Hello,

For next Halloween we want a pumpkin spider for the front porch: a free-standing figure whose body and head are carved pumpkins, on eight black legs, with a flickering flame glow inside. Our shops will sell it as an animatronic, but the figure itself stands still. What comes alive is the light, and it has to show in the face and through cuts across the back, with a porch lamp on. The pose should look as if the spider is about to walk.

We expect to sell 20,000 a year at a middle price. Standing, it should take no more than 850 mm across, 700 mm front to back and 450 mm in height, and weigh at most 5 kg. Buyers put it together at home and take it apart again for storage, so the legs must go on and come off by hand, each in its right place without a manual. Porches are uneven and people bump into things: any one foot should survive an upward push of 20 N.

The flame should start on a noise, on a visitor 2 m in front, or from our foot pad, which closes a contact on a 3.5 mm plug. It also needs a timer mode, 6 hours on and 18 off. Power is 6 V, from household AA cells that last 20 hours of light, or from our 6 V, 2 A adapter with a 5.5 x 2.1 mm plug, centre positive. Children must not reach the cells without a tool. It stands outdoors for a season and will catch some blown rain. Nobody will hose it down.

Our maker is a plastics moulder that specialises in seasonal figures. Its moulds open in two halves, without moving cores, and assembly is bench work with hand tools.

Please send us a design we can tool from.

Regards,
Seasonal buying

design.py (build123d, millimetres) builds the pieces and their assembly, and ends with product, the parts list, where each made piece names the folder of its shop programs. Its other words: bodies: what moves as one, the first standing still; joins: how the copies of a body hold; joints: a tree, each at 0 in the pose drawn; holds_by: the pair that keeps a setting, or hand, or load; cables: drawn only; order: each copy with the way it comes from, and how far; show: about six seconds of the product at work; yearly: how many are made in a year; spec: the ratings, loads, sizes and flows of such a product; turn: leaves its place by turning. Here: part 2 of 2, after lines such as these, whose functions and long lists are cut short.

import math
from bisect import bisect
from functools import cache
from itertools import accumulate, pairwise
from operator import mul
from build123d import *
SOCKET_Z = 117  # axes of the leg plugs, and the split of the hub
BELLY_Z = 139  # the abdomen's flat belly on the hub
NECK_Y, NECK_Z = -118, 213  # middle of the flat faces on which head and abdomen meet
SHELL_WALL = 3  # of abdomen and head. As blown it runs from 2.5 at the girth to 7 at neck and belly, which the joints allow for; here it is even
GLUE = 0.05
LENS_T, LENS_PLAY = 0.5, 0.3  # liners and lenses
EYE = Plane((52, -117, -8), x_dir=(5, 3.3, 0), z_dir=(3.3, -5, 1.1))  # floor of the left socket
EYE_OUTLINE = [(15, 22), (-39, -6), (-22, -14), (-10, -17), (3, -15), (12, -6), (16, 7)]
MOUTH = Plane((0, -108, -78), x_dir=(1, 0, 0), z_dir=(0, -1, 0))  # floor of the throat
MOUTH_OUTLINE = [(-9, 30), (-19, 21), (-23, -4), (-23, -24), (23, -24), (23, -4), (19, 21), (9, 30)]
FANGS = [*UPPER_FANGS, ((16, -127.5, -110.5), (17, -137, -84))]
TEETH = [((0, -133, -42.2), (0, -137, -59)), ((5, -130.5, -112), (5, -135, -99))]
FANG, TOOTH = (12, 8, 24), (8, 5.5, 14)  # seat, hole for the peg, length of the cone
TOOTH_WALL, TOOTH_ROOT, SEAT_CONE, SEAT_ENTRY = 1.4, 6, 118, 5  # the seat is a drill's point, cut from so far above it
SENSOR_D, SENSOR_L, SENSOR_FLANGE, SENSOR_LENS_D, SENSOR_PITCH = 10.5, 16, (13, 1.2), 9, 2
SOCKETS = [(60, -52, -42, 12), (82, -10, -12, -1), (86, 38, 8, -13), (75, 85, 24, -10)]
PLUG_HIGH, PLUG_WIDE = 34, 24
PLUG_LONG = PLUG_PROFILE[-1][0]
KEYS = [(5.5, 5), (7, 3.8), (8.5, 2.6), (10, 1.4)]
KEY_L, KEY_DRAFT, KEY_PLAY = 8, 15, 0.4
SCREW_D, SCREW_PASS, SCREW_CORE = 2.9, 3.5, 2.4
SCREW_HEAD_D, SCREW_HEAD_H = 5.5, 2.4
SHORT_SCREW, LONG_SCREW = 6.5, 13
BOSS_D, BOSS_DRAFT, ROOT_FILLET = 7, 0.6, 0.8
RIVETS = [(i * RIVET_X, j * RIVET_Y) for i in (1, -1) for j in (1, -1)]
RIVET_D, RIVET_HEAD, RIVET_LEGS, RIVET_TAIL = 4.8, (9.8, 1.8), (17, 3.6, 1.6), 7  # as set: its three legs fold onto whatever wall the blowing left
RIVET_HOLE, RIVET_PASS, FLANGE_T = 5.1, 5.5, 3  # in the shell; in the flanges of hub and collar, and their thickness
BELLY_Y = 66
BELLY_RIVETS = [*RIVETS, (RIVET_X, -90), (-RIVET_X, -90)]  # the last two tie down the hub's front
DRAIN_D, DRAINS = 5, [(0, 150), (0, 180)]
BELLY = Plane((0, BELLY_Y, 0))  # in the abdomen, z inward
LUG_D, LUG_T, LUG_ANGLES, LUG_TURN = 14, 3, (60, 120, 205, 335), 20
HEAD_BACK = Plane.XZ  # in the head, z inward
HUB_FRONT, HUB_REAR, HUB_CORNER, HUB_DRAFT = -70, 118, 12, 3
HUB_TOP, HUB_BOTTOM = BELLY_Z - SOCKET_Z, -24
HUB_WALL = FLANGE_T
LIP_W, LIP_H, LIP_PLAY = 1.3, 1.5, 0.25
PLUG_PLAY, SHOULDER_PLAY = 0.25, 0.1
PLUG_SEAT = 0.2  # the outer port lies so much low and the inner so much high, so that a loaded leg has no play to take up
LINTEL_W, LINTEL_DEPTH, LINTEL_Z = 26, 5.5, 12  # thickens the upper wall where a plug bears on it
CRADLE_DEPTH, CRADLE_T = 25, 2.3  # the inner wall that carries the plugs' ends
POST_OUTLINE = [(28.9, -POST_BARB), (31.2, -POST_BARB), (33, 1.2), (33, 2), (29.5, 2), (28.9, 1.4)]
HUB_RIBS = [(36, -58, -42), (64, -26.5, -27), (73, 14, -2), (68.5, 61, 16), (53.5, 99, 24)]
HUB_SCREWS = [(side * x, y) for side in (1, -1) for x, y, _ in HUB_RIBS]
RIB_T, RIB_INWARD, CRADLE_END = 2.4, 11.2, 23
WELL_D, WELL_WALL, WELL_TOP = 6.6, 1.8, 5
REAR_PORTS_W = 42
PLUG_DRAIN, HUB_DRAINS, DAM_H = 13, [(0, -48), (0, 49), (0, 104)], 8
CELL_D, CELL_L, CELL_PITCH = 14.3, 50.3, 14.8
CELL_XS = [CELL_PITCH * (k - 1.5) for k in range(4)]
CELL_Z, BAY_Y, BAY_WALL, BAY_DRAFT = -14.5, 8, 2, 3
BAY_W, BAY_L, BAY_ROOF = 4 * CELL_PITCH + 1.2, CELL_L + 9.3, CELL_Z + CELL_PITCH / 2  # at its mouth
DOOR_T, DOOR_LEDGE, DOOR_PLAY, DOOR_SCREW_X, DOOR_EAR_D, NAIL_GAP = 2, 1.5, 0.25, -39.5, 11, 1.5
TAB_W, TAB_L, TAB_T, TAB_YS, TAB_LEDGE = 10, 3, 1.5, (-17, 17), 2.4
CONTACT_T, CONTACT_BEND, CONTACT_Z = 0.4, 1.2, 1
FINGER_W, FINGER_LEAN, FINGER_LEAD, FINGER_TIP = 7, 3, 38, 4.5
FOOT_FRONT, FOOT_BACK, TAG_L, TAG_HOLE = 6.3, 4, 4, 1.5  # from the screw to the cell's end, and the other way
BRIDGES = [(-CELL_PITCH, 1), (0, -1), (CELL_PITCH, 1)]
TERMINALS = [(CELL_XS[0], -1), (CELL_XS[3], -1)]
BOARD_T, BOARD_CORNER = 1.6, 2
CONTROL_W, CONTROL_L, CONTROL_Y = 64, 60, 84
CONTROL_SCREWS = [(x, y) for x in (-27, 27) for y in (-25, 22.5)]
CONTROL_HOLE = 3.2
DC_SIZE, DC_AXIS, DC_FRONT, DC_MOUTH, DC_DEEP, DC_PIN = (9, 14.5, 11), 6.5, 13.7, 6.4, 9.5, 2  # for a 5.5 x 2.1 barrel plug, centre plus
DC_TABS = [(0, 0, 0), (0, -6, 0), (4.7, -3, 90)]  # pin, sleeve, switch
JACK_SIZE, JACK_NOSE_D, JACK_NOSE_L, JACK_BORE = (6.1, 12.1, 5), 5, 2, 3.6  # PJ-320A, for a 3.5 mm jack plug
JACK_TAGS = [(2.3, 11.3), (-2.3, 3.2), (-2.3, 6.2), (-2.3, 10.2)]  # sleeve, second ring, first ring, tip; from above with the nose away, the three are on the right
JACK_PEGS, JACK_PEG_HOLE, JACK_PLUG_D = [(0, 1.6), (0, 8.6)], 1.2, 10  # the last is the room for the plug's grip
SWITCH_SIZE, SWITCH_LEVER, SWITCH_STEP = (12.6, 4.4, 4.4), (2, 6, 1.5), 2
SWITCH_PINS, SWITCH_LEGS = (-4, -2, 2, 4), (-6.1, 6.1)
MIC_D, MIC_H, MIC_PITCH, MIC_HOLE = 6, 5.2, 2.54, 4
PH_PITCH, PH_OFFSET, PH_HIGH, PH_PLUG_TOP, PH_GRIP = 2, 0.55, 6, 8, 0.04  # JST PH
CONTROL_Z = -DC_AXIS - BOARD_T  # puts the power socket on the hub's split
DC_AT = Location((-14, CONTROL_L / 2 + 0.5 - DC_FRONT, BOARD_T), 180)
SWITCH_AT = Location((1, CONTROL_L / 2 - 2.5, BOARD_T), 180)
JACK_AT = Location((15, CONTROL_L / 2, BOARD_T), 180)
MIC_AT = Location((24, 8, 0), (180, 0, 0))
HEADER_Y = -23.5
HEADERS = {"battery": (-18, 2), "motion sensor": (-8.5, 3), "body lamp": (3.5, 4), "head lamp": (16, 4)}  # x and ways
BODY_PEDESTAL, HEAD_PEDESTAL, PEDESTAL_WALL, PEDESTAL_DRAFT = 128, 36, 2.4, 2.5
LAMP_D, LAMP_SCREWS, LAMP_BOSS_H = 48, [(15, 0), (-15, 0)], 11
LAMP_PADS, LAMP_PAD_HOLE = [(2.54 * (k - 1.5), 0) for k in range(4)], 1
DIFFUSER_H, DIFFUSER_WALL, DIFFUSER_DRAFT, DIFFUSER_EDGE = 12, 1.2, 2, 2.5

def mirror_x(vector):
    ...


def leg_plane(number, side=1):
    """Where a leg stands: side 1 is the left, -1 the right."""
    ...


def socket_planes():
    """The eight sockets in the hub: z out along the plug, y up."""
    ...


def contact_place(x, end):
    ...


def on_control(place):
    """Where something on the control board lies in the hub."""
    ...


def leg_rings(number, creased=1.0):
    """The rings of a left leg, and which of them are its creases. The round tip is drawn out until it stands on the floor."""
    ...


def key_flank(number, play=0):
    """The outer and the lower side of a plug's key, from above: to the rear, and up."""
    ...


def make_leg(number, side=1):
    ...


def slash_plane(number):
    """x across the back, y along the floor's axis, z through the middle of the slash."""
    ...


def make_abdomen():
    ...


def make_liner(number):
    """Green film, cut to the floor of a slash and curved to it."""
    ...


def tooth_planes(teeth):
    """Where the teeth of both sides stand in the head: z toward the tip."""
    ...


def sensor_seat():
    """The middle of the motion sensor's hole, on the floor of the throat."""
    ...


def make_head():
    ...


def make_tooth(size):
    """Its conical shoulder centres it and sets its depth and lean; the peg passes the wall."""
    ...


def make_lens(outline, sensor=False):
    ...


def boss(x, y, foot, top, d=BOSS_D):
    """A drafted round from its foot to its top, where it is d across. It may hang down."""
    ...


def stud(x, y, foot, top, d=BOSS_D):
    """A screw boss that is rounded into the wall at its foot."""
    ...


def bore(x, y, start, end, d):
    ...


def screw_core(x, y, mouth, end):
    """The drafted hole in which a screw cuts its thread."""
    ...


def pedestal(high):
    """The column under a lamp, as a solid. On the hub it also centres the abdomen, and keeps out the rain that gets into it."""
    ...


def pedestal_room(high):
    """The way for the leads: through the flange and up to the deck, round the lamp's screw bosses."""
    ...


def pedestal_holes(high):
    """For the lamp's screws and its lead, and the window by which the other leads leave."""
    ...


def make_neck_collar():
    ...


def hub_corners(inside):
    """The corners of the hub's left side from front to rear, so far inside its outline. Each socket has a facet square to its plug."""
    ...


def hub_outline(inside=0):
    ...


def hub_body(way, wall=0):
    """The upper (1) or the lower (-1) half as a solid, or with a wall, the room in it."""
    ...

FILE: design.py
def hub_ports():
    """All that passes the hub's walls at the split: plugs, sockets and switch."""
    rear, flare, flat, side = Plane.XZ.offset(-HUB_REAR - 1), 0.2, (PLUG_HIGH - PLUG_WIDE) / 2, PLUG_WIDE / 2 + PLUG_PLAY
    with BuildPart() as ports:
        for start, length, lift in ((1, LINTEL_DEPTH + 2, -PLUG_SEAT), (CRADLE_T - CRADLE_DEPTH, 2 * CRADLE_T, PLUG_SEAT)):
            with BuildSketch(*[plane.offset(start) for plane in socket_planes()]):
                with BuildLine():
                    for way in (1, -1):
                        Polyline((way * side, lift + flat), (way * (side + 0.1), 0), (way * side, lift - flat))
                        ThreePointArc((side, lift + way * flat), (0, lift + way * (flat + side)), (-side, lift + way * flat))
                make_face()
            extrude(amount=-length)
        with BuildSketch(rear):
            with Locations((on_control(DC_AT).X, 0)):
                Circle(5.5)
            for place, wide, deep in ((SWITCH_AT, 7, 5.6), (JACK_AT, JACK_PLUG_D, JACK_PLUG_D - 1)):
                x = on_control(place).X
                Polygon((x - wide / 2, -deep), (x + wide / 2, -deep), (x + wide / 2 + flare, 0), (x + wide / 2, 1), (x - wide / 2, 1), (x - wide / 2 - flare, 0), align=None)
        extrude(amount=HUB_WALL + 2)
    return ports.part


def key_notches():
    """In the lower half's wall, behind each plug."""
    with BuildPart() as notches:
        for number, plane in enumerate(socket_planes()[:len(SOCKETS)]):
            _, outer, inner = key_flank(number, KEY_PLAY)
            with BuildSketch(plane.offset(1)):
                Polygon((inner[0], 0), (outer[0] + 0.2, 0), outer, inner, align=None)
            extrude(amount=KEY_L + 2, dir=-plane.z_dir)
        mirror(about=Plane.YZ)
    return notches.part


def hub_lip():
    """The tongue on the lower half that centres the upper one. It stops short of the ports."""
    outer, inner = hub_outline(HUB_WALL - LIP_W), hub_outline(HUB_WALL)
    gaps = [(Location(plane.origin, Vector(1, 0).get_signed_angle(plane.x_dir, Vector(0, 0, 1))), PLUG_WIDE + 2 * proud) for plane, (_, proud) in zip(socket_planes(), 2 * KEYS)]
    with BuildSketch() as lip:
        add(outer)
        add(inner, mode=Mode.SUBTRACT)
        for place, wide in [*gaps, (Pos(0, HUB_REAR), REAR_PORTS_W)]:
            with Locations(place):
                Rectangle(wide + 3, 10, mode=Mode.SUBTRACT)
    return lip.sketch


def hub_cradles(foot):
    """The inner wall on each side, from the floor or the ceiling to the split."""
    corners = hub_corners(CRADLE_DEPTH)
    ends = [tuple(plane.from_local_coords((way * CRADLE_END, 0, -CRADLE_DEPTH - SHOULDER_PLAY)))[:2] for plane, way in ((socket_planes()[0], -1), (socket_planes()[3], 1))]
    with BuildPart() as walls:
        with BuildSketch(Plane.XY.offset(foot)):
            with BuildLine():
                FilletPolyline(ends[0], *corners[1:-1], ends[1], radius=8)
                offset(amount=CRADLE_T / 2)
            make_face()
            mirror(about=Plane.YZ)
        extrude(amount=-foot, taper=BOSS_DRAFT)
    return walls.part


def hub_ribs(way, foot, top):
    """The ribs of the upper (1) or the lower (-1) half, from its ceiling or floor."""
    within = hub_body(way, HUB_WALL / 2)
    with BuildPart() as ribs:
        with BuildSketch(Plane.XY.offset(foot)):
            with Locations(*[Location((x, y, 0), heading) * Pos(-RIB_INWARD, 0) for x, y, heading in HUB_RIBS]):
                Rectangle(CRADLE_DEPTH + HUB_WALL, RIB_T, align=(Align.MIN, Align.CENTER))
            mirror(about=Plane.YZ)
        extrude(amount=abs(top - foot), dir=(0, 0, -way), taper=BOSS_DRAFT)
        add(within, mode=Mode.INTERSECT)
    return ribs.part


def hub_lintels(ceiling):
    with BuildPart() as lintel:
        with BuildSketch(Plane((-LINTEL_DEPTH, 0, ceiling + 0.5))):
            Rectangle(HUB_WALL, LINTEL_W, align=(Align.MIN, Align.CENTER))
        extrude(amount=ceiling + 0.5 - LINTEL_Z, dir=(0, 0, -1), taper=2)
    return [Plane(plane.origin, x_dir=plane.z_dir, z_dir=(0, 0, 1)) * lintel.part for plane in socket_planes()]


def hub_posts(floor):
    """The springy post on each side of every plug."""
    with BuildPart() as pair:
        with BuildSketch(Plane.XY.offset(floor)):
            Polygon(*[(-depth, PLUG_WIDE / 2 + aside) for depth, aside in POST_OUTLINE][::-1], align=None)
            offset(amount=-floor * math.tan(math.radians(BOSS_DRAFT)), kind=Kind.INTERSECTION)
        extrude(amount=-floor, dir=(0, 0, 1), taper=BOSS_DRAFT)
        fillet(pair.edges().filter_by(lambda edge: edge.length > -floor / 2), 0.3)
        mirror(about=Plane.XZ)
    return [Plane(plane.origin, x_dir=plane.z_dir, z_dir=(0, 0, 1)) * pair.part for plane in socket_planes()]


def door_outline(larger=0, nail=0):
    """The door's recess, from the middle of the bay, with room for a fingernail beyond its ear."""
    with BuildSketch() as outline:
        with Locations((-DOOR_LEDGE / 2, 0)):
            Rectangle(BAY_W + DOOR_LEDGE, BAY_L + 2 * DOOR_LEDGE)
        with Locations((DOOR_SCREW_X + (DOOR_EAR_D - nail) / 2, 0)):
            SlotOverall(2 * DOOR_EAR_D + nail, DOOR_EAR_D)
        fillet(outline.vertices().filter_by(lambda corner: abs(corner.Y) > DOOR_EAR_D), 1)
        offset(amount=larger)
    return outline.face()


def bay(wall=0):
    with BuildPart() as box:
        with BuildSketch(Plane((0, BAY_Y, HUB_BOTTOM + DOOR_T))):
            RectangleRounded(BAY_W + 2 * wall - 0.05, BAY_L + 2 * wall, 2 + wall)
        extrude(amount=BAY_ROOF + wall - HUB_BOTTOM - DOOR_T, taper=BAY_DRAFT)
    return box.part


@cache
def hub_underside():
    """The hollows that are open to the lower half's underside."""
    recess, room, mic = Pos(0, BAY_Y, HUB_BOTTOM) * door_outline(nail=NAIL_GAP), bay(), on_control(MIC_AT)
    drains = HUB_DRAINS + [tuple(plane.offset(-PLUG_DRAIN).origin)[:2] for plane in socket_planes()]
    with BuildPart() as hollows:
        extrude(recess, amount=DOOR_T, dir=(0, 0, 1))
        add(room)
        add([boss(x, y, HUB_BOTTOM, WELL_TOP - HUB_WALL, WELL_D) for x, y in HUB_SCREWS])
        add([bore(x, y, WELL_TOP - HUB_WALL, WELL_TOP, SCREW_PASS) for x, y in HUB_SCREWS])
        add(screw_core(DOOR_SCREW_X, BAY_Y, HUB_BOTTOM + DOOR_T, HUB_BOTTOM + LONG_SCREW + 1))
        add(bore(mic.X, mic.Y, HUB_BOTTOM, HUB_BOTTOM + HUB_WALL, MIC_HOLE))
        add([bore(x, y, HUB_BOTTOM, HUB_BOTTOM + HUB_WALL, DRAIN_D) for x, y in drains])
    return hollows.part


def tab_windows(wall=0):
    """Where the door's tabs pass the bay's side, from the middle of the bay; or with a wall, the dams round them."""
    with BuildSketch() as windows:
        with Locations(*[(BAY_W / 2 + 2 + wall, y) for y in TAB_YS]):
            Rectangle(7, TAB_W + 1 + 2 * wall)
    return windows.sketch


def bay_windows():
    """Through the roof for the contacts' fingers, and down the side for the door's tabs."""
    tabs = Pos(0, BAY_Y, HUB_BOTTOM + TAB_LEDGE) * tab_windows()
    with BuildPart() as windows:
        with BuildSketch(Plane((0, BAY_Y, BAY_ROOF + BAY_WALL))):
            with Locations(*[(x, end * (CELL_L / 2 + 1.4)) for x in CELL_XS for end in (1, -1)]):
                RectangleRounded(FINGER_W + 1, 4.2, 0.5)
        extrude(amount=-BAY_WALL)
        extrude(tabs, amount=BAY_ROOF + BAY_WALL - HUB_BOTTOM - TAB_LEDGE, taper=-3)
    return windows.part


@cache
def make_lower_hub():
    floor, mic = HUB_BOTTOM + HUB_WALL, on_control(MIC_AT)
    lip, rim, inside = hub_lip(), Pos(0, BAY_Y, floor) * door_outline(HUB_WALL, NAIL_GAP), [hub_cradles(floor), bay(BAY_WALL), *hub_posts(floor)]
    ribs, dams = hub_ribs(-1, floor - 0.5, -0.5), Pos(0, BAY_Y, floor) * tab_windows(BAY_WALL + 0.3)
    cuts = [hub_ports(), key_notches(), hub_underside(), bay_windows()]
    with BuildPart() as hub:
        add(hub_body(-1))
        add(hub_body(-1, HUB_WALL), mode=Mode.SUBTRACT)
        extrude(lip, amount=LIP_H, dir=(0, 0, 1))
        extrude(rim, amount=DOOR_T, dir=(0, 0, 1))
        extrude(dams, amount=DAM_H, taper=1)
        add(inside)
        add([stud(x, y, floor, WELL_TOP, WELL_D + 2 * WELL_WALL) for x, y in HUB_SCREWS])
        add(ribs)
        add(boss(DOOR_SCREW_X, BAY_Y, floor, HUB_BOTTOM + LONG_SCREW + 1))
        add(boss(mic.X, mic.Y, floor, mic.Z - MIC_H / 2, MIC_D + 3.6))
        add(boss(mic.X, mic.Y, mic.Z - MIC_H / 2, floor, MIC_D + 0.5), mode=Mode.SUBTRACT)
        for x, y in CONTROL_SCREWS:
            add(stud(x, CONTROL_Y + y, floor, CONTROL_Z))
            add(screw_core(x, CONTROL_Y + y, CONTROL_Z, floor), mode=Mode.SUBTRACT)
        for x, y, z in (contact_place(*contact).position for contact in BRIDGES + TERMINALS):
            add(stud(x, y, BAY_ROOF + BAY_WALL, z))
            add(screw_core(x, y, z, z - SHORT_SCREW - 0.2), mode=Mode.SUBTRACT)
        add(cuts, mode=Mode.SUBTRACT)
    return hub.part


def on_hub(shape):
    """From the middle of the belly's opening into the hub."""
    return Pos(0, BELLY_Y, HUB_TOP) * shape


@cache
def make_upper_hub():
    ceiling, rebate = HUB_TOP - HUB_WALL, hub_outline(HUB_WALL - LIP_W - LIP_PLAY)
    walls = [hub_cradles(ceiling), on_hub(pedestal(BODY_PEDESTAL)), *hub_lintels(ceiling)]
    ribs, cuts = hub_ribs(1, ceiling + 0.5, WELL_TOP + 0.5), [hub_ports(), on_hub(pedestal_room(BODY_PEDESTAL)), on_hub(pedestal_holes(BODY_PEDESTAL))]
    with BuildPart() as hub:
        add(hub_body(1))
        add(hub_body(1, HUB_WALL), mode=Mode.SUBTRACT)
        extrude(rebate, amount=LIP_H + LIP_PLAY, dir=(0, 0, 1), mode=Mode.SUBTRACT)
        add(walls)
        add([stud(x, y, ceiling, WELL_TOP) for x, y in HUB_SCREWS])
        add(ribs)
        add([screw_core(x, y, WELL_TOP, ceiling) for x, y in HUB_SCREWS], mode=Mode.SUBTRACT)
        add([bore(x, BELLY_Y + y, ceiling, HUB_TOP, RIVET_PASS) for x, y in BELLY_RIVETS], mode=Mode.SUBTRACT)
        add(cuts, mode=Mode.SUBTRACT)
    return hub.part


def make_battery_door():
    """Its two tabs hook over the hub's floor, and one screw holds the other side."""
    outline, edge, lift = door_outline(-DOOR_PLAY), BAY_W / 2 - DOOR_PLAY, TAB_LEDGE + DOOR_PLAY
    with BuildPart() as door:
        extrude(outline, amount=DOOR_T, dir=(0, 0, 1))
        with BuildSketch(*[Plane.XZ.offset(-y) for y in TAB_YS]):
            Polygon((edge - TAB_T - 0.2, DOOR_T), (edge, DOOR_T), (edge, lift), (edge + TAB_L, lift), (edge + TAB_L, lift + TAB_T - 0.5), (edge + TAB_L - 1, lift + TAB_T), (edge - TAB_T, lift + TAB_T), align=None)
        extrude(amount=TAB_W / 2, both=True)
        add(bore(DOOR_SCREW_X, 0, 0, DOOR_T, SCREW_PASS), mode=Mode.SUBTRACT)
    return door.part


def contact_corners():
    """The middle of the strip, in y and z: along the foot, down the finger that leans toward the cell, and out to its lead-in."""
    lean, lead, radius = math.radians(FINGER_LEAN), math.radians(FINGER_LEAD), CONTACT_BEND + CONTACT_T / 2
    knee = FOOT_FRONT + CONTACT_T / 2 + radius * (1 - math.cos(lean)) - radius * math.tan((lean + lead) / 2) * math.sin(lean), CELL_Z - CONTACT_Z - 0.3
    return [(knee[0] + (CONTACT_T / 2 - knee[1]) * math.tan(lean), CONTACT_T / 2), knee, (knee[0] + FINGER_TIP * math.sin(lead), knee[1] - FINGER_TIP * math.cos(lead))]


def contact_foot(bridge):
    """Its width, and its length behind the screw. A bridge has two fingers; a terminal has one, and a tag for its wire."""
    return (CELL_PITCH + FINGER_W, FOOT_BACK) if bridge else (FINGER_W, FOOT_BACK + TAG_L)


def make_contact(bridge):
    wide, back = contact_foot(bridge)
    with BuildPart() as contact:
        with BuildSketch(Plane.YZ):
            with BuildLine():
                FilletPolyline((-back, CONTACT_T / 2), *contact_corners(), radius=CONTACT_BEND + CONTACT_T / 2)
            trace(line_width=CONTACT_T)
        extrude(amount=wide / 2, both=True)
        with BuildSketch():
            Circle(CONTROL_HOLE / 2)
            if bridge:
                with Locations((0, FOOT_BACK)):
                    RectangleRounded(CELL_PITCH - FINGER_W, 10, 1, align=(Align.CENTER, Align.MIN))
            else:
                with Locations((0, -back + TAG_L / 2)):
                    Circle(TAG_HOLE / 2)
        extrude(amount=25, both=True, mode=Mode.SUBTRACT)
    return contact.part


# ================================================================ lamps
def diffuser_cap(wall=0):
    """The diffuser's outer body, or with a wall, the room in it. A well for each screw reaches down to the board."""
    high = DIFFUSER_H - wall
    with BuildPart() as cap:
        with BuildSketch():
            Circle(LAMP_D / 2 - wall)
        extrude(amount=high, taper=DIFFUSER_DRAFT)
        fillet(cap.edges().sort_by(Axis.Z)[-1], DIFFUSER_EDGE - wall)
        add([boss(x, y, high, DIFFUSER_WALL - wall, WELL_D + 2 * wall) for x, y in LAMP_SCREWS], mode=Mode.SUBTRACT)
    return cap.part


def make_diffuser():
    outer, room = diffuser_cap(), diffuser_cap(DIFFUSER_WALL)
    with BuildPart() as diffuser:
        add(outer)
        add(room, mode=Mode.SUBTRACT)
        add([bore(x, y, 0, DIFFUSER_WALL, SCREW_PASS) for x, y in LAMP_SCREWS], mode=Mode.SUBTRACT)
    return diffuser.part


def make_led_board():
    with BuildPart() as board:
        with BuildSketch():
            Circle(LAMP_D / 2)
            for spots, d in ((LAMP_SCREWS, CONTROL_HOLE), (LAMP_PADS, LAMP_PAD_HOLE)):
                with Locations(*spots):
                    Circle(d / 2, mode=Mode.SUBTRACT)
        extrude(amount=BOARD_T)
    return board.part


# ================================================================ control board
def header_place(name):
    return Pos(HEADERS[name][0], HEADER_Y, BOARD_T)


def header_pins(ways):
    return [(PH_PITCH * (k - (ways - 1) / 2), PH_OFFSET) for k in range(ways)]


def make_control_board():
    holes = [(Pos(*spot), CONTROL_HOLE) for spot in CONTROL_SCREWS]
    holes += [(JACK_AT * Pos(*spot), d) for spots, d in ((JACK_TAGS, 1.6), (JACK_PEGS, JACK_PEG_HOLE)) for spot in spots]
    holes += [(MIC_AT * Pos(side * MIC_PITCH / 2, 0), 0.8) for side in (1, -1)]
    holes += [(SWITCH_AT * Pos(x, 0), d) for xs, d in ((SWITCH_PINS, 0.9), (SWITCH_LEGS, 1.5)) for x in xs]
    holes += [(header_place(name) * Pos(*pin), 0.8) for name, (_, ways) in HEADERS.items() for pin in header_pins(ways)]
    with BuildPart() as board:
        with BuildSketch():
            RectangleRounded(CONTROL_W, CONTROL_L, BOARD_CORNER)
            for place, d in holes:
                with Locations(tuple(place.position)[:2]):
                    Circle(d / 2, mode=Mode.SUBTRACT)
            for x, y, turn in DC_TABS:
                with Locations(tuple((DC_AT * Pos(x, y)).position)[:2]):
                    SlotOverall(3, 1, rotation=turn, mode=Mode.SUBTRACT)
        extrude(amount=BOARD_T)
    return board.part


# ================================================================ bought pieces
ON_TOP, BELOW = (Align.CENTER, Align.CENTER, Align.MIN), (Align.CENTER, Align.CENTER, Align.MAX)


def make_screw(length):
    r, head = SCREW_D / 2, SCREW_HEAD_D / 2
    with BuildPart() as screw:
        with BuildSketch(Plane.XZ):
            Polygon((0, -length), (0.3, -length), (r, 2.3 - length), (r, 0), (head, 0), (head, 1.4), (1.8, SCREW_HEAD_H), (0, SCREW_HEAD_H), align=None)
        revolve()
        with BuildSketch(Plane.XY.offset(SCREW_HEAD_H)):
            Rectangle(3, 0.6)
            Rectangle(0.6, 3)
        extrude(amount=-1.4, mode=Mode.SUBTRACT)
    return screw.part


def make_rivet():
    """As set."""
    r, grip, (head, dome), (span, wide, thick) = RIVET_D / 2, FLANGE_T + SHELL_WALL, RIVET_HEAD, RIVET_LEGS
    with BuildPart() as rivet:
        with BuildSketch(Plane.XZ):
            Polygon((0, -grip - RIVET_TAIL), (r, -grip - RIVET_TAIL), (r, 0), (head / 2, 0), (head / 2, dome / 3), (r, dome), (r / 2, dome), (r / 2, 0), (0, 0), align=None)
        revolve()
        with BuildSketch(Plane.XY.offset(-grip)):
            with PolarLocations(span / 4, 3):
                Rectangle(span / 2, wide)
        extrude(amount=-thick)
    return rivet.part


def make_cell():
    with BuildPart() as cell:
        Cylinder(CELL_D / 2, CELL_L - 1.2, align=ON_TOP)
        chamfer(cell.edges().filter_by(GeomType.CIRCLE), 0.4)
        Cylinder(2.55, CELL_L, align=ON_TOP)
    return cell.part


def make_dc_socket():
    with BuildPart() as socket:
        with Locations((0, DC_SIZE[1] / 2 - DC_FRONT, 0)):
            Box(*DC_SIZE, align=ON_TOP)
        fillet(socket.edges().filter_by(Axis.Y).group_by(Axis.Z)[-1], 3)
        with BuildSketch(Plane.XZ.offset(DC_FRONT)):
            with Locations((0, DC_AXIS)):
                Circle(DC_MOUTH / 2)
                Circle(DC_PIN / 2, mode=Mode.SUBTRACT)
        extrude(amount=-DC_DEEP, mode=Mode.SUBTRACT)
        for x, y, turn in DC_TABS:
            with Locations(Location((x, y, 0), turn)):
                Box(2.4, 0.5, 7)
    return socket.part


def make_jack():
    with BuildPart() as jack:
        Box(*JACK_SIZE, align=(Align.CENTER, Align.MIN, Align.MIN))
        with Locations(Location((0, -JACK_NOSE_L, JACK_SIZE[2] / 2), (90, 0, 0))):
            Cylinder(JACK_NOSE_D / 2 - 0.05, JACK_NOSE_L, align=BELOW)
            Cylinder(JACK_BORE / 2, JACK_SIZE[1] + 1.5, align=BELOW, mode=Mode.SUBTRACT)
        with Locations(*JACK_TAGS):
            Box(0.3, 1.2, 2.5, align=BELOW)
        with Locations(*JACK_PEGS):
            Cylinder(0.4, 1, align=BELOW)
    return jack.part


def make_switch_body():
    with BuildPart() as body:
        Box(*SWITCH_SIZE, align=ON_TOP)
        with Locations((0, -SWITCH_SIZE[1] / 2, SWITCH_SIZE[2] / 2)):
            Box(SWITCH_LEVER[0] + 2 * SWITCH_STEP + 0.1, 3, SWITCH_LEVER[2] + 0.1, mode=Mode.SUBTRACT)
        for xs, size in ((SWITCH_PINS, (0.6, 0.4)), (SWITCH_LEGS, (0.3, 1.1))):
            with Locations(*[(x, 0) for x in xs]):
                Box(*size, 3.2, align=BELOW)
    return body.part


def make_switch_lever():
    """Drawn at off, the -x end of its travel."""
    wide, long, thick = SWITCH_LEVER
    with BuildPart() as lever:
        with Locations((-SWITCH_STEP, 1.45 - SWITCH_SIZE[1] / 2, SWITCH_SIZE[2] / 2)):
            Box(wide, long + 1.45, thick, align=(Align.CENTER, Align.MAX, Align.CENTER))
    return lever.part


def make_microphone():
    with BuildPart() as mic:
        Cylinder(MIC_D / 2, MIC_H, align=ON_TOP)
        fillet(mic.edges().sort_by(Axis.Z)[-1], 0.3)
        with Locations((MIC_PITCH / 2, 0), (-MIC_PITCH / 2, 0)):
            Cylinder(0.2, 2.2, align=BELOW)
    return mic.part


def make_motion_sensor():
    """From the underside of its flange."""
    (flange, thick), r, lens = SENSOR_FLANGE, SENSOR_D / 2, SENSOR_LENS_D / 2
    with BuildPart() as sensor:
        with BuildSketch(Plane.XZ):
            with BuildLine():
                Polyline((0, thick + lens), (0, -SENSOR_L), (r - 0.5, -SENSOR_L), (r, 0.5 - SENSOR_L), (r, 0), (flange / 2, 0), (flange / 2, thick), (lens, thick))
                CenterArc((0, thick), lens, 0, 90)
            make_face()
        revolve()
    return sensor.part


def make_plug(ways, smaller=0):
    with BuildPart() as plug:
        with Locations((0, 0, 1.5)):
            Box(PH_PITCH * ways + 0.7 - smaller, 3.3 - smaller, PH_PLUG_TOP - 1.5, align=ON_TOP)
        with Locations((0, 1.9, 1.5)):
            Box(1, 0.7, PH_PLUG_TOP - 1.5, align=ON_TOP)  # its key
        with Locations(*header_pins(ways)):
            Box(0.5, 0.5, PH_HIGH - 1, align=ON_TOP, mode=Mode.SUBTRACT)
    return plug.part


def make_header(ways):
    plug = make_plug(ways, PH_GRIP)
    with BuildPart() as header:
        Box(PH_PITCH * ways + 1.9, 4.5, PH_HIGH, align=ON_TOP)
        add(plug, mode=Mode.SUBTRACT)
        with Locations(*header_pins(ways)):
            Box(0.5, 0.5, 3.4, align=BELOW)
    return header.part


# ================================================================ assembly
HUB, ABDOMEN, HEAD = Pos(0, 0, SOCKET_Z), Pos(0, 0, BELLY_Z), Pos(0, NECK_Y, NECK_Z)
CONTROL, DOOR = HUB * Pos(0, CONTROL_Y, CONTROL_Z), HUB * Pos(0, BAY_Y, HUB_BOTTOM)
COLLAR = HEAD * HEAD_BACK.location
BELLY_PAD = ABDOMEN * BELLY.location
BODY_LAMP, HEAD_LAMP = BELLY_PAD * Pos(Z=BODY_PEDESTAL), COLLAR * Pos(Z=HEAD_PEDESTAL)
SENSOR = HEAD * sensor_seat().offset(GLUE + LENS_T).location
UPWARD = Rot(X=180)
LEFT_LENS = EYE.offset(GLUE)
RIGHT_LENS = Plane(mirror_x(EYE.offset(GLUE + LENS_T).origin), x_dir=mirror_x(EYE.x_dir), z_dir=-mirror_x(EYE.z_dir))  # the same lens, turned over

if __name__ == "__main__":
    long_screw, short_screw, cell = make_screw(LONG_SCREW), make_screw(SHORT_SCREW), make_cell()
    fang, tooth, eye_lens = make_tooth(FANG), make_tooth(TOOTH), make_lens(EYE_OUTLINE)
    rivet, led_board, diffuser = make_rivet(), make_led_board(), make_diffuser()
    bridge, terminal = make_contact(bridge=True), make_contact(bridge=False)
    lamp_header, lamp_plug = make_header(4), make_plug(4)
    assembly = Compound(children=[
        ABDOMEN * make_abdomen(),  # Abdomen-1
        ABDOMEN * slash_plane(0).location * make_liner(0),  # Front slash liner-1
        ABDOMEN * slash_plane(1).location * make_liner(1),  # Middle slash liner-1
        ABDOMEN * slash_plane(2).location * make_liner(2),  # Rear slash liner-1
        COLLAR * make_neck_collar(),  # Neck collar-1
        *[place * rivet for place in [COLLAR * Pos(x, y, FLANGE_T) for x, y in RIVETS] + [BELLY_PAD * Pos(x, y, -FLANGE_T) * UPWARD for x, y in BELLY_RIVETS]],  # Blind rivet
        HEAD * make_head(),  # Head-1
        *[HEAD * plane.location * eye_lens for plane in (LEFT_LENS, RIGHT_LENS)],  # Eye lens
        HEAD * MOUTH.offset(GLUE).location * make_lens(MOUTH_OUTLINE, sensor=True),  # Mouth lens-1
        SENSOR * make_motion_sensor(),  # Motion sensor-1
        *[HEAD * plane.location * fang for plane in tooth_planes(FANGS)],  # Fang
        *[HEAD * plane.location * tooth for plane in tooth_planes(TEETH)],  # Tooth
        *[lamp * led_board for lamp in (BODY_LAMP, HEAD_LAMP)],  # LED board
        *[lamp * Pos(Z=BOARD_T) * diffuser for lamp in (BODY_LAMP, HEAD_LAMP)],  # Diffuser
        *[lamp * Pos(x, y, BOARD_T + DIFFUSER_WALL) * long_screw for lamp in (BODY_LAMP, HEAD_LAMP) for x, y in LAMP_SCREWS],  # Lamp screw
        HUB * make_upper_hub(),  # Upper hub-1
        HUB * make_lower_hub(),  # Lower hub-1
        *[HUB * Pos(x, y, WELL_TOP - HUB_WALL) * UPWARD * long_screw for x, y in HUB_SCREWS],  # Hub screw
        *[HUB * contact_place(*spot) * bridge for spot in BRIDGES],  # Battery bridge contact
        *[HUB * contact_place(*spot) * terminal for spot in TERMINALS],  # Battery terminal contact
        *[HUB * contact_place(*spot) * Pos(Z=CONTACT_T) * short_screw for spot in BRIDGES + TERMINALS],  # Contact screw
        *[HUB * Pos(x, BAY_Y + way * CELL_L / 2, CELL_Z) * Rot(X=90 * way) * cell for x, way in zip(CELL_XS, (1, -1, 1, -1))],  # AA cell
        DOOR * make_battery_door(),  # Battery door-1
        DOOR * Pos(DOOR_SCREW_X, 0) * UPWARD * long_screw,  # Door screw-1
        CONTROL * make_control_board(),  # Control board-1
        *[CONTROL * Pos(x, y, BOARD_T) * long_screw for x, y in CONTROL_SCREWS],  # Board screw
        CONTROL * DC_AT * make_dc_socket(),  # DC socket-1
        CONTROL * JACK_AT * make_jack(),  # Foot pad jack-1
        CONTROL * SWITCH_AT * make_switch_body(),  # Mode switch-1
        CONTROL * SWITCH_AT * make_switch_lever(),  # Mode switch lever-1
        CONTROL * MIC_AT * make_microphone(),  # Microphone-1
        CONTROL * header_place("battery") * make_header(2),  # Battery header-1
        CONTROL * header_place("battery") * make_plug(2),  # Battery plug-1
        CONTROL * header_place("motion sensor") * make_header(3),  # Sensor header-1
        CONTROL * header_place("motion sensor") * make_plug(3),  # Sensor plug-1
        *[CONTROL * header_place(name) * lamp_header for name in ("body lamp", "head lamp")],  # Lamp header
        *[CONTROL * header_place(name) * lamp_plug for name in ("body lamp", "head lamp")],  # Lamp plug
        leg_plane(0).location * make_leg(0),  # Left leg 1-1
        leg_plane(1).location * make_leg(1),  # Left leg 2-1
        leg_plane(2).location * make_leg(2),  # Left leg 3-1

        leg_plane(3).location * make_leg(3),  # Left leg 4-1
        leg_plane(0, -1).location * make_leg(0, -1),  # Right leg 1-1
        leg_plane(1, -1).location * make_leg(1, -1),  # Right leg 2-1
        leg_plane(2, -1).location * make_leg(2, -1),  # Right leg 3-1
        leg_plane(3, -1).location * make_leg(3, -1),  # Right leg 4-1
    ])


# ================================================================ product
ORANGE, BLACK, GREEN, IVORY, WHITE = "#f47a1c plastic", "#141418 plastic", "#5cf01e translucent plastic", "#f2e8cf plastic", "white plastic"
UP, DOWN, FORWARD, BACK = [0, 0, 1], [0, 0, -1], [0, -1, 0], [0, 1, 0]
LEGS = {f"{name} leg {number + 1}": leg_plane(number, side) for name, side in (("Left", 1), ("Right", -1)) for number in range(len(SOCKETS))}
LINERS = [f"{name} slash liner" for name in ("Front", "Middle", "Rear")]
SWITCH = "slide switch SP3T, right-angle, 30 V 0.3 A, 2 mm travel, lever 6"
WIRE_D = 1.2  # 26 AWG
ROOT_MOMENT = 7000  # N mm, the proof load of a leg's root; standing asks 1500


def xyz(point):
    return [round(value, 3) for value in Vector(point)]


def copies(name, last, first=1):
    return [f"{name}-{k}" for k in range(first, last + 1)]


def made(name, material, finish, **more):
    return {name: {"folder": name.lower().replace(" ", "_"), "material": material, "finish": finish, **more}}


def bought(name, what, material, finish, grams, **more):
    return {name: {"bought": what, "material": material, "finish": finish, "grams": grams, **more}}


def put(names, way, travel):
    return {"put": names, "from": xyz(way), "travel": travel}


def wire(colour, header, pin, leaves, *onward):
    """One core, from its pin in a plug on the control board through places and directions."""
    start = CONTROL * header_place(header) * Pos(*header_pins(HEADERS[header][1])[pin], PH_PLUG_TOP)
    return {"d": WIRE_D, "finish": f"{colour} plastic", "through": [["frame", xyz(at), xyz(way)] for at, way in ((start.position, leaves), *onward)]}


def lead(header, colours, route, pads, way):
    """The cores from a plug, side by side: forward and back in the hub, which is their slack, into the pedestal, and along their route to their pads."""
    x = HEADERS[header][0]
    slack = [((x, 53, 125), FORWARD), ((x, -12, 125), FORWARD), ((x, -16, 129), UP), ((x, -12, 133), BACK), ((x, 46, 133), BACK), ((x, 52, 141), UP)]
    for pin, (colour, pad) in enumerate(zip(colours, pads)):
        across = Vector((pin - (len(pads) - 1) / 2) * (WIRE_D + 0.4), 0, 0)
        yield wire(colour, header, pin, UP, *[(Vector(at) + across, heading) for at, heading in slack + route], (pad.position, way))


def lamp_lead(header, lamp, route):
    return lead(header, ("red", "green", "yellow", "blue"), route, [lamp * Pos(*pad) for pad in LAMP_PADS], Plane(lamp).z_dir)


def to_the_head(aside):
    """Out of the window in the hub's pedestal, and down and up again to the neck; the sag lets the lead be threaded before the hub goes in."""
    turns = [((66, 235), (0, 1)), ((46, 262), (-1, 0)), ((36, 262), (-1, 0)), ((18, 215), (0, -1)), ((-25, 160), (-1, 0)), ((-100, NECK_Z), (-1, 0))]
    return [((0, y + aside * up, z - aside * back), (0, back, up)) for (y, z), (back, up) in turns]


def battery_wire(colour, pin, *route):
    return wire(colour, "battery", pin, UP, *route, ((HUB * contact_place(*TERMINALS[pin]) * Pos(0, -FOOT_BACK - TAG_L / 2, CONTACT_T)).position, DOWN))


def foot_load(number):
    """The push of the floor on a left leg's tip that gives its root the rated moment."""
    plane = leg_plane(number)
    tip = plane.from_local_coords(leg_rings(number)[0][-1][0])
    return {"on": f"Left leg {number + 1}-1", "newtons": round(ROOT_MOMENT / math.dist(xyz(tip)[:2], xyz(plane.origin)[:2])), "way": UP, "at": xyz(tip)}


def lamp_steps(number, way):
    return [put([f"LED board-{number}"], way, 20), put([f"Diffuser-{number}"], way, 20), put(copies("Lamp screw", 2 * number, 2 * number - 1), way, 30)]


product = {
    "name": "Animatronic pumpkin spider decoration with flickering flame lights",
    "yearly": 20000,
    "pieces": {
        **made("Abdomen", "PVC", ORANGE), **made("Head", "PVC", ORANGE),
        **{name: piece for leg in LEGS for name, piece in made(leg, "HDPE", BLACK).items()},
        **{name: piece for liner in LINERS for name, piece in made(liner, "PVC", GREEN, flexible=True).items()},
        **made("Eye lens", "PVC", GREEN), **made("Mouth lens", "PVC", GREEN), **made("Fang", "PVC", IVORY), **made("Tooth", "PVC", IVORY),
        **made("Upper hub", "ABS", BLACK), **made("Lower hub", "ABS", BLACK), **made("Battery door", "ABS", BLACK),
        **made("Neck collar", "ABS", WHITE), **made("Diffuser", "PP", "frosted clear"),
        **made("Battery bridge contact", "phosphor bronze", "nickel", flexible=True), **made("Battery terminal contact", "phosphor bronze", "nickel", flexible=True),
        **made("Control board", "FR4", "green solder mask"), **made("LED board", "FR4", "white solder mask"),
        **{f"{name} screw": {"bought": f"TAPPING {SCREW_D}x{LONG_SCREW}"} for name in ("Lamp", "Hub", "Door", "Board")},
        "Contact screw": {"bought": f"TAPPING {SCREW_D}x{SHORT_SCREW}"},
        **bought("Blind rivet", "blind rivet 4.8 x 28, dome, three folding legs for plastics, aluminium, grip 4 to 12", "aluminium", "aluminium", 1.3, set=True),
        "AA cell": {"bought": "CELL AA"},
        **bought("DC socket", "DC barrel socket 5.5 x 2.1 with switch, for boards, 24 V 2.5 A", "PBT", "black plastic", 1.7),
        **bought("Foot pad jack", "jack socket PJ-320A for boards, 3.5 mm, 30 V 0.5 A", "PA6", "black plastic", 0.35),
        **bought("Mode switch", SWITCH, "steel", "zinc steel", 0.5), **bought("Mode switch lever", SWITCH, "acetal", "black plastic", 0.05),
        **bought("Microphone", "electret microphone capsule with pins, -42 dB, 2 V", "aluminium", "aluminium", 0.35),
        **bought("Motion sensor", "passive infrared motion sensor probe (AM312) in an ABS sleeve, black lens, 2.7 to 12 V, 0.1 mA, range 3 m", "ABS", "black plastic", 1.8),
        **{name: piece for use, ways in (("Battery", 2), ("Sensor", 3), ("Lamp", 4)) for name, piece in {
            **bought(f"{use} header", f"JST PH header B{ways}B-PH-K, 2 A", "PA66", "#f1ecdc plastic", 0.08 * ways),
            **bought(f"{use} plug", f"JST PH plug PHR-{ways} with crimp contacts, 2 A", "PA66", "white plastic", 0.08 * ways)}.items()},
    },
    "bodies": {"frame": ["Lower hub-1"], "switch": ["Mode switch lever-1"]},
    "joins": [
        *[[f"{leg}-1", "Lower hub-1", "snap"] for leg in LEGS],
        *[[f"{liner}-1", "Abdomen-1", "glue"] for liner in LINERS],
        ["Head-1", "Neck collar-1", "snap"],
        *[[copy, "Head-1", "glue"] for copy in ["Mouth lens-1", "Motion sensor-1", *copies("Eye lens", 2), *copies("Fang", 8), *copies("Tooth", 3)]],
        *[[copy, "Control board-1", "solder"] for copy in ["DC socket-1", "Foot pad jack-1", "Mode switch-1", "Microphone-1", "Battery header-1", "Sensor header-1", *copies("Lamp header", 2)]],
        *[[f"{use} plug-{k}", f"{use} header-{k}", "press"] for use, k in (("Battery", 1), ("Sensor", 1), ("Lamp", 1), ("Lamp", 2))],  # friction locks that a hand undoes
    ],
    # The figure has no driven axis: legs, neck and jaw are sculpted, and the light is what moves. The switch's places are off, sensors and timer.
    "joints": [{"name": "mode switch", "type": "slide", "on": "frame", "moves": "switch", "at": xyz((CONTROL * SWITCH_AT * Pos(Z=SWITCH_SIZE[2] / 2)).position),
                "axis": [-1, 0, 0], "range": [0, 2 * SWITCH_STEP], "holds_by": ["Mode switch lever-1", "Mode switch-1"]}],
    # Rails: 6 V from four AA cells, or from the DC socket, whose switch then parts the cells; 0.25 A at most, through a 0.5 A resettable fuse, the mode switch
    # and a Schottky diode. 3.3 V, 5 mA, from a regulator, for the controller with its timer crystal, the microphone's amplifier and the motion sensor.
    # Battery: two cores. Motion sensor: three cores, 3.3 V, its output to an input of the controller, and ground. Microphone (sound) and foot pad jack: on the board.
    # Each lamp: four cores, 6 V and three flame zones that MOSFETs pulse; 0.12 A at most, lit half of the time. The mode switch is the stop: off breaks the supply.
    # The controller's program (flicker at 5 to 20 Hz, triggers, 6 hours on and 18 off) is loaded over its UPDI pad, and is left out
    # The leads of lamps and sensor have the slack to let the lower hub down and unplug them. A dab of hot melt relieves each soldered end, and is left out
    "cables": [
        battery_wire("red", 0, ((-20, 30, 124), FORWARD)),
        battery_wire("black", 1, ((-16, 40, 124), FORWARD), ((3, 8, 123), (1, -0.6, 0))),
        *lamp_lead("body lamp", BODY_LAMP, [((0, 76, 200), UP), ((0, BELLY_Y, 258), UP)]),
        *lamp_lead("head lamp", HEAD_LAMP, [((14, 60, 190), UP), *to_the_head(1), ((0, -145, NECK_Z), FORWARD)]),
        *lead("motion sensor", ("red", "white", "black"), [((-8, 58, 190), UP), *to_the_head(-1), ((0, -149, 193), DOWN), ((0, -149, 181), DOWN), ((0, -195, 147), FORWARD)],
              [SENSOR * Pos(k * SENSOR_PITCH, 0, -SENSOR_L) for k in (-1, 0, 1)], FORWARD),
    ],
    "order": [
        put(["Abdomen-1"], UP, 10),
        *[put([f"{liner}-1"], slash_plane(number).z_dir, 40) for number, liner in enumerate(LINERS)],
        put(["Neck collar-1"], FORWARD, 20), put(copies("Blind rivet", 4), FORWARD, 50), *lamp_steps(2, FORWARD),
        {"group": "head", "steps": [
            put(["Head-1"], UP, 10), put(["Eye lens-1"], EYE.z_dir, 40), put(["Eye lens-2"], mirror_x(EYE.z_dir), 40), put(["Mouth lens-1"], FORWARD, 45), put(["Motion sensor-1"], FORWARD, 60),
            *[{"put": [copy], "path": [xyz(plane.z_dir * (TOOTH_ROOT + 1.5)), [0, -45, 0]]}
              for name, teeth in (("Tooth", TEETH), ("Fang", FANGS)) for copy, plane in zip(copies(name, 8), tooth_planes(teeth))]]},
        {**put(["@head"], FORWARD, 80), "turn": {"at": xyz(HEAD.position), "axis": FORWARD, "angle": -LUG_TURN}},
        {"group": "upper hub", "steps": [put(["Upper hub-1"], UP, 10), *lamp_steps(1, UP)]},
        put(["@upper hub"], DOWN, 150), put(copies("Blind rivet", 10, 5), DOWN, 40),
        {"group": "control", "steps": [
            put(["Control board-1"], UP, 10), put(["DC socket-1", "Foot pad jack-1", "Battery header-1", "Sensor header-1", *copies("Lamp header", 2)], UP, 15),
            put(["Mode switch-1", "Mode switch lever-1"], UP, 15), put(["Microphone-1"], DOWN, 15)]},
        # The plugs of lamps and sensor come with their leads, and go in while the lower hub is held under the upper
        {"group": "lower hub", "steps": [
            put(["Lower hub-1"], UP, 10), put(copies("Battery bridge contact", 3) + copies("Battery terminal contact", 2), UP, 30), put(copies("Contact screw", 5), UP, 20),
            put(["@control"], UP, 30), put(copies("Board screw", 4), UP, 30), put(["Battery plug-1", "Sensor plug-1", *copies("Lamp plug", 2)], UP, 20)]},
        put(["@lower hub"], DOWN, 40), put(copies("Hub screw", len(HUB_SCREWS)), DOWN, 50),
        put(copies("AA cell", 4), DOWN, 30),
        {**put(["Battery door-1"], (-math.cos(math.radians(20)), 0, -math.sin(math.radians(20))), 20), "turn": {"at": xyz((DOOR * Pos(BAY_W / 2 - DOOR_PLAY, 0)).position), "axis": FORWARD, "angle": 20}},
        put(["Door screw-1"], DOWN, 20),
        *[put([f"{leg}-1"], plane.x_dir, PLUG_LONG + 10) for leg, plane in LEGS.items()],
    ],
    "show": [{"move": {"mode switch": SWITCH_STEP}, "seconds": 0.8}, {"light": True, "seconds": 1.2}, {"light": False, "seconds": 0.15}, {"light": True, "seconds": 0.5},
             {"light": False, "seconds": 0.15}, {"light": True, "seconds": 0.8}, {"move": {"mode switch": 2 * SWITCH_STEP}, "seconds": 0.8}, {"light": True, "seconds": 1.6}],
    "spec": {"size": [945, 610, 406], "grams": 4540, "volts": 6, "watts": 0.7, "run_hours": 20, "use": "outdoor",
             "loads": [foot_load(number) for number in range(len(SOCKETS))]},
}
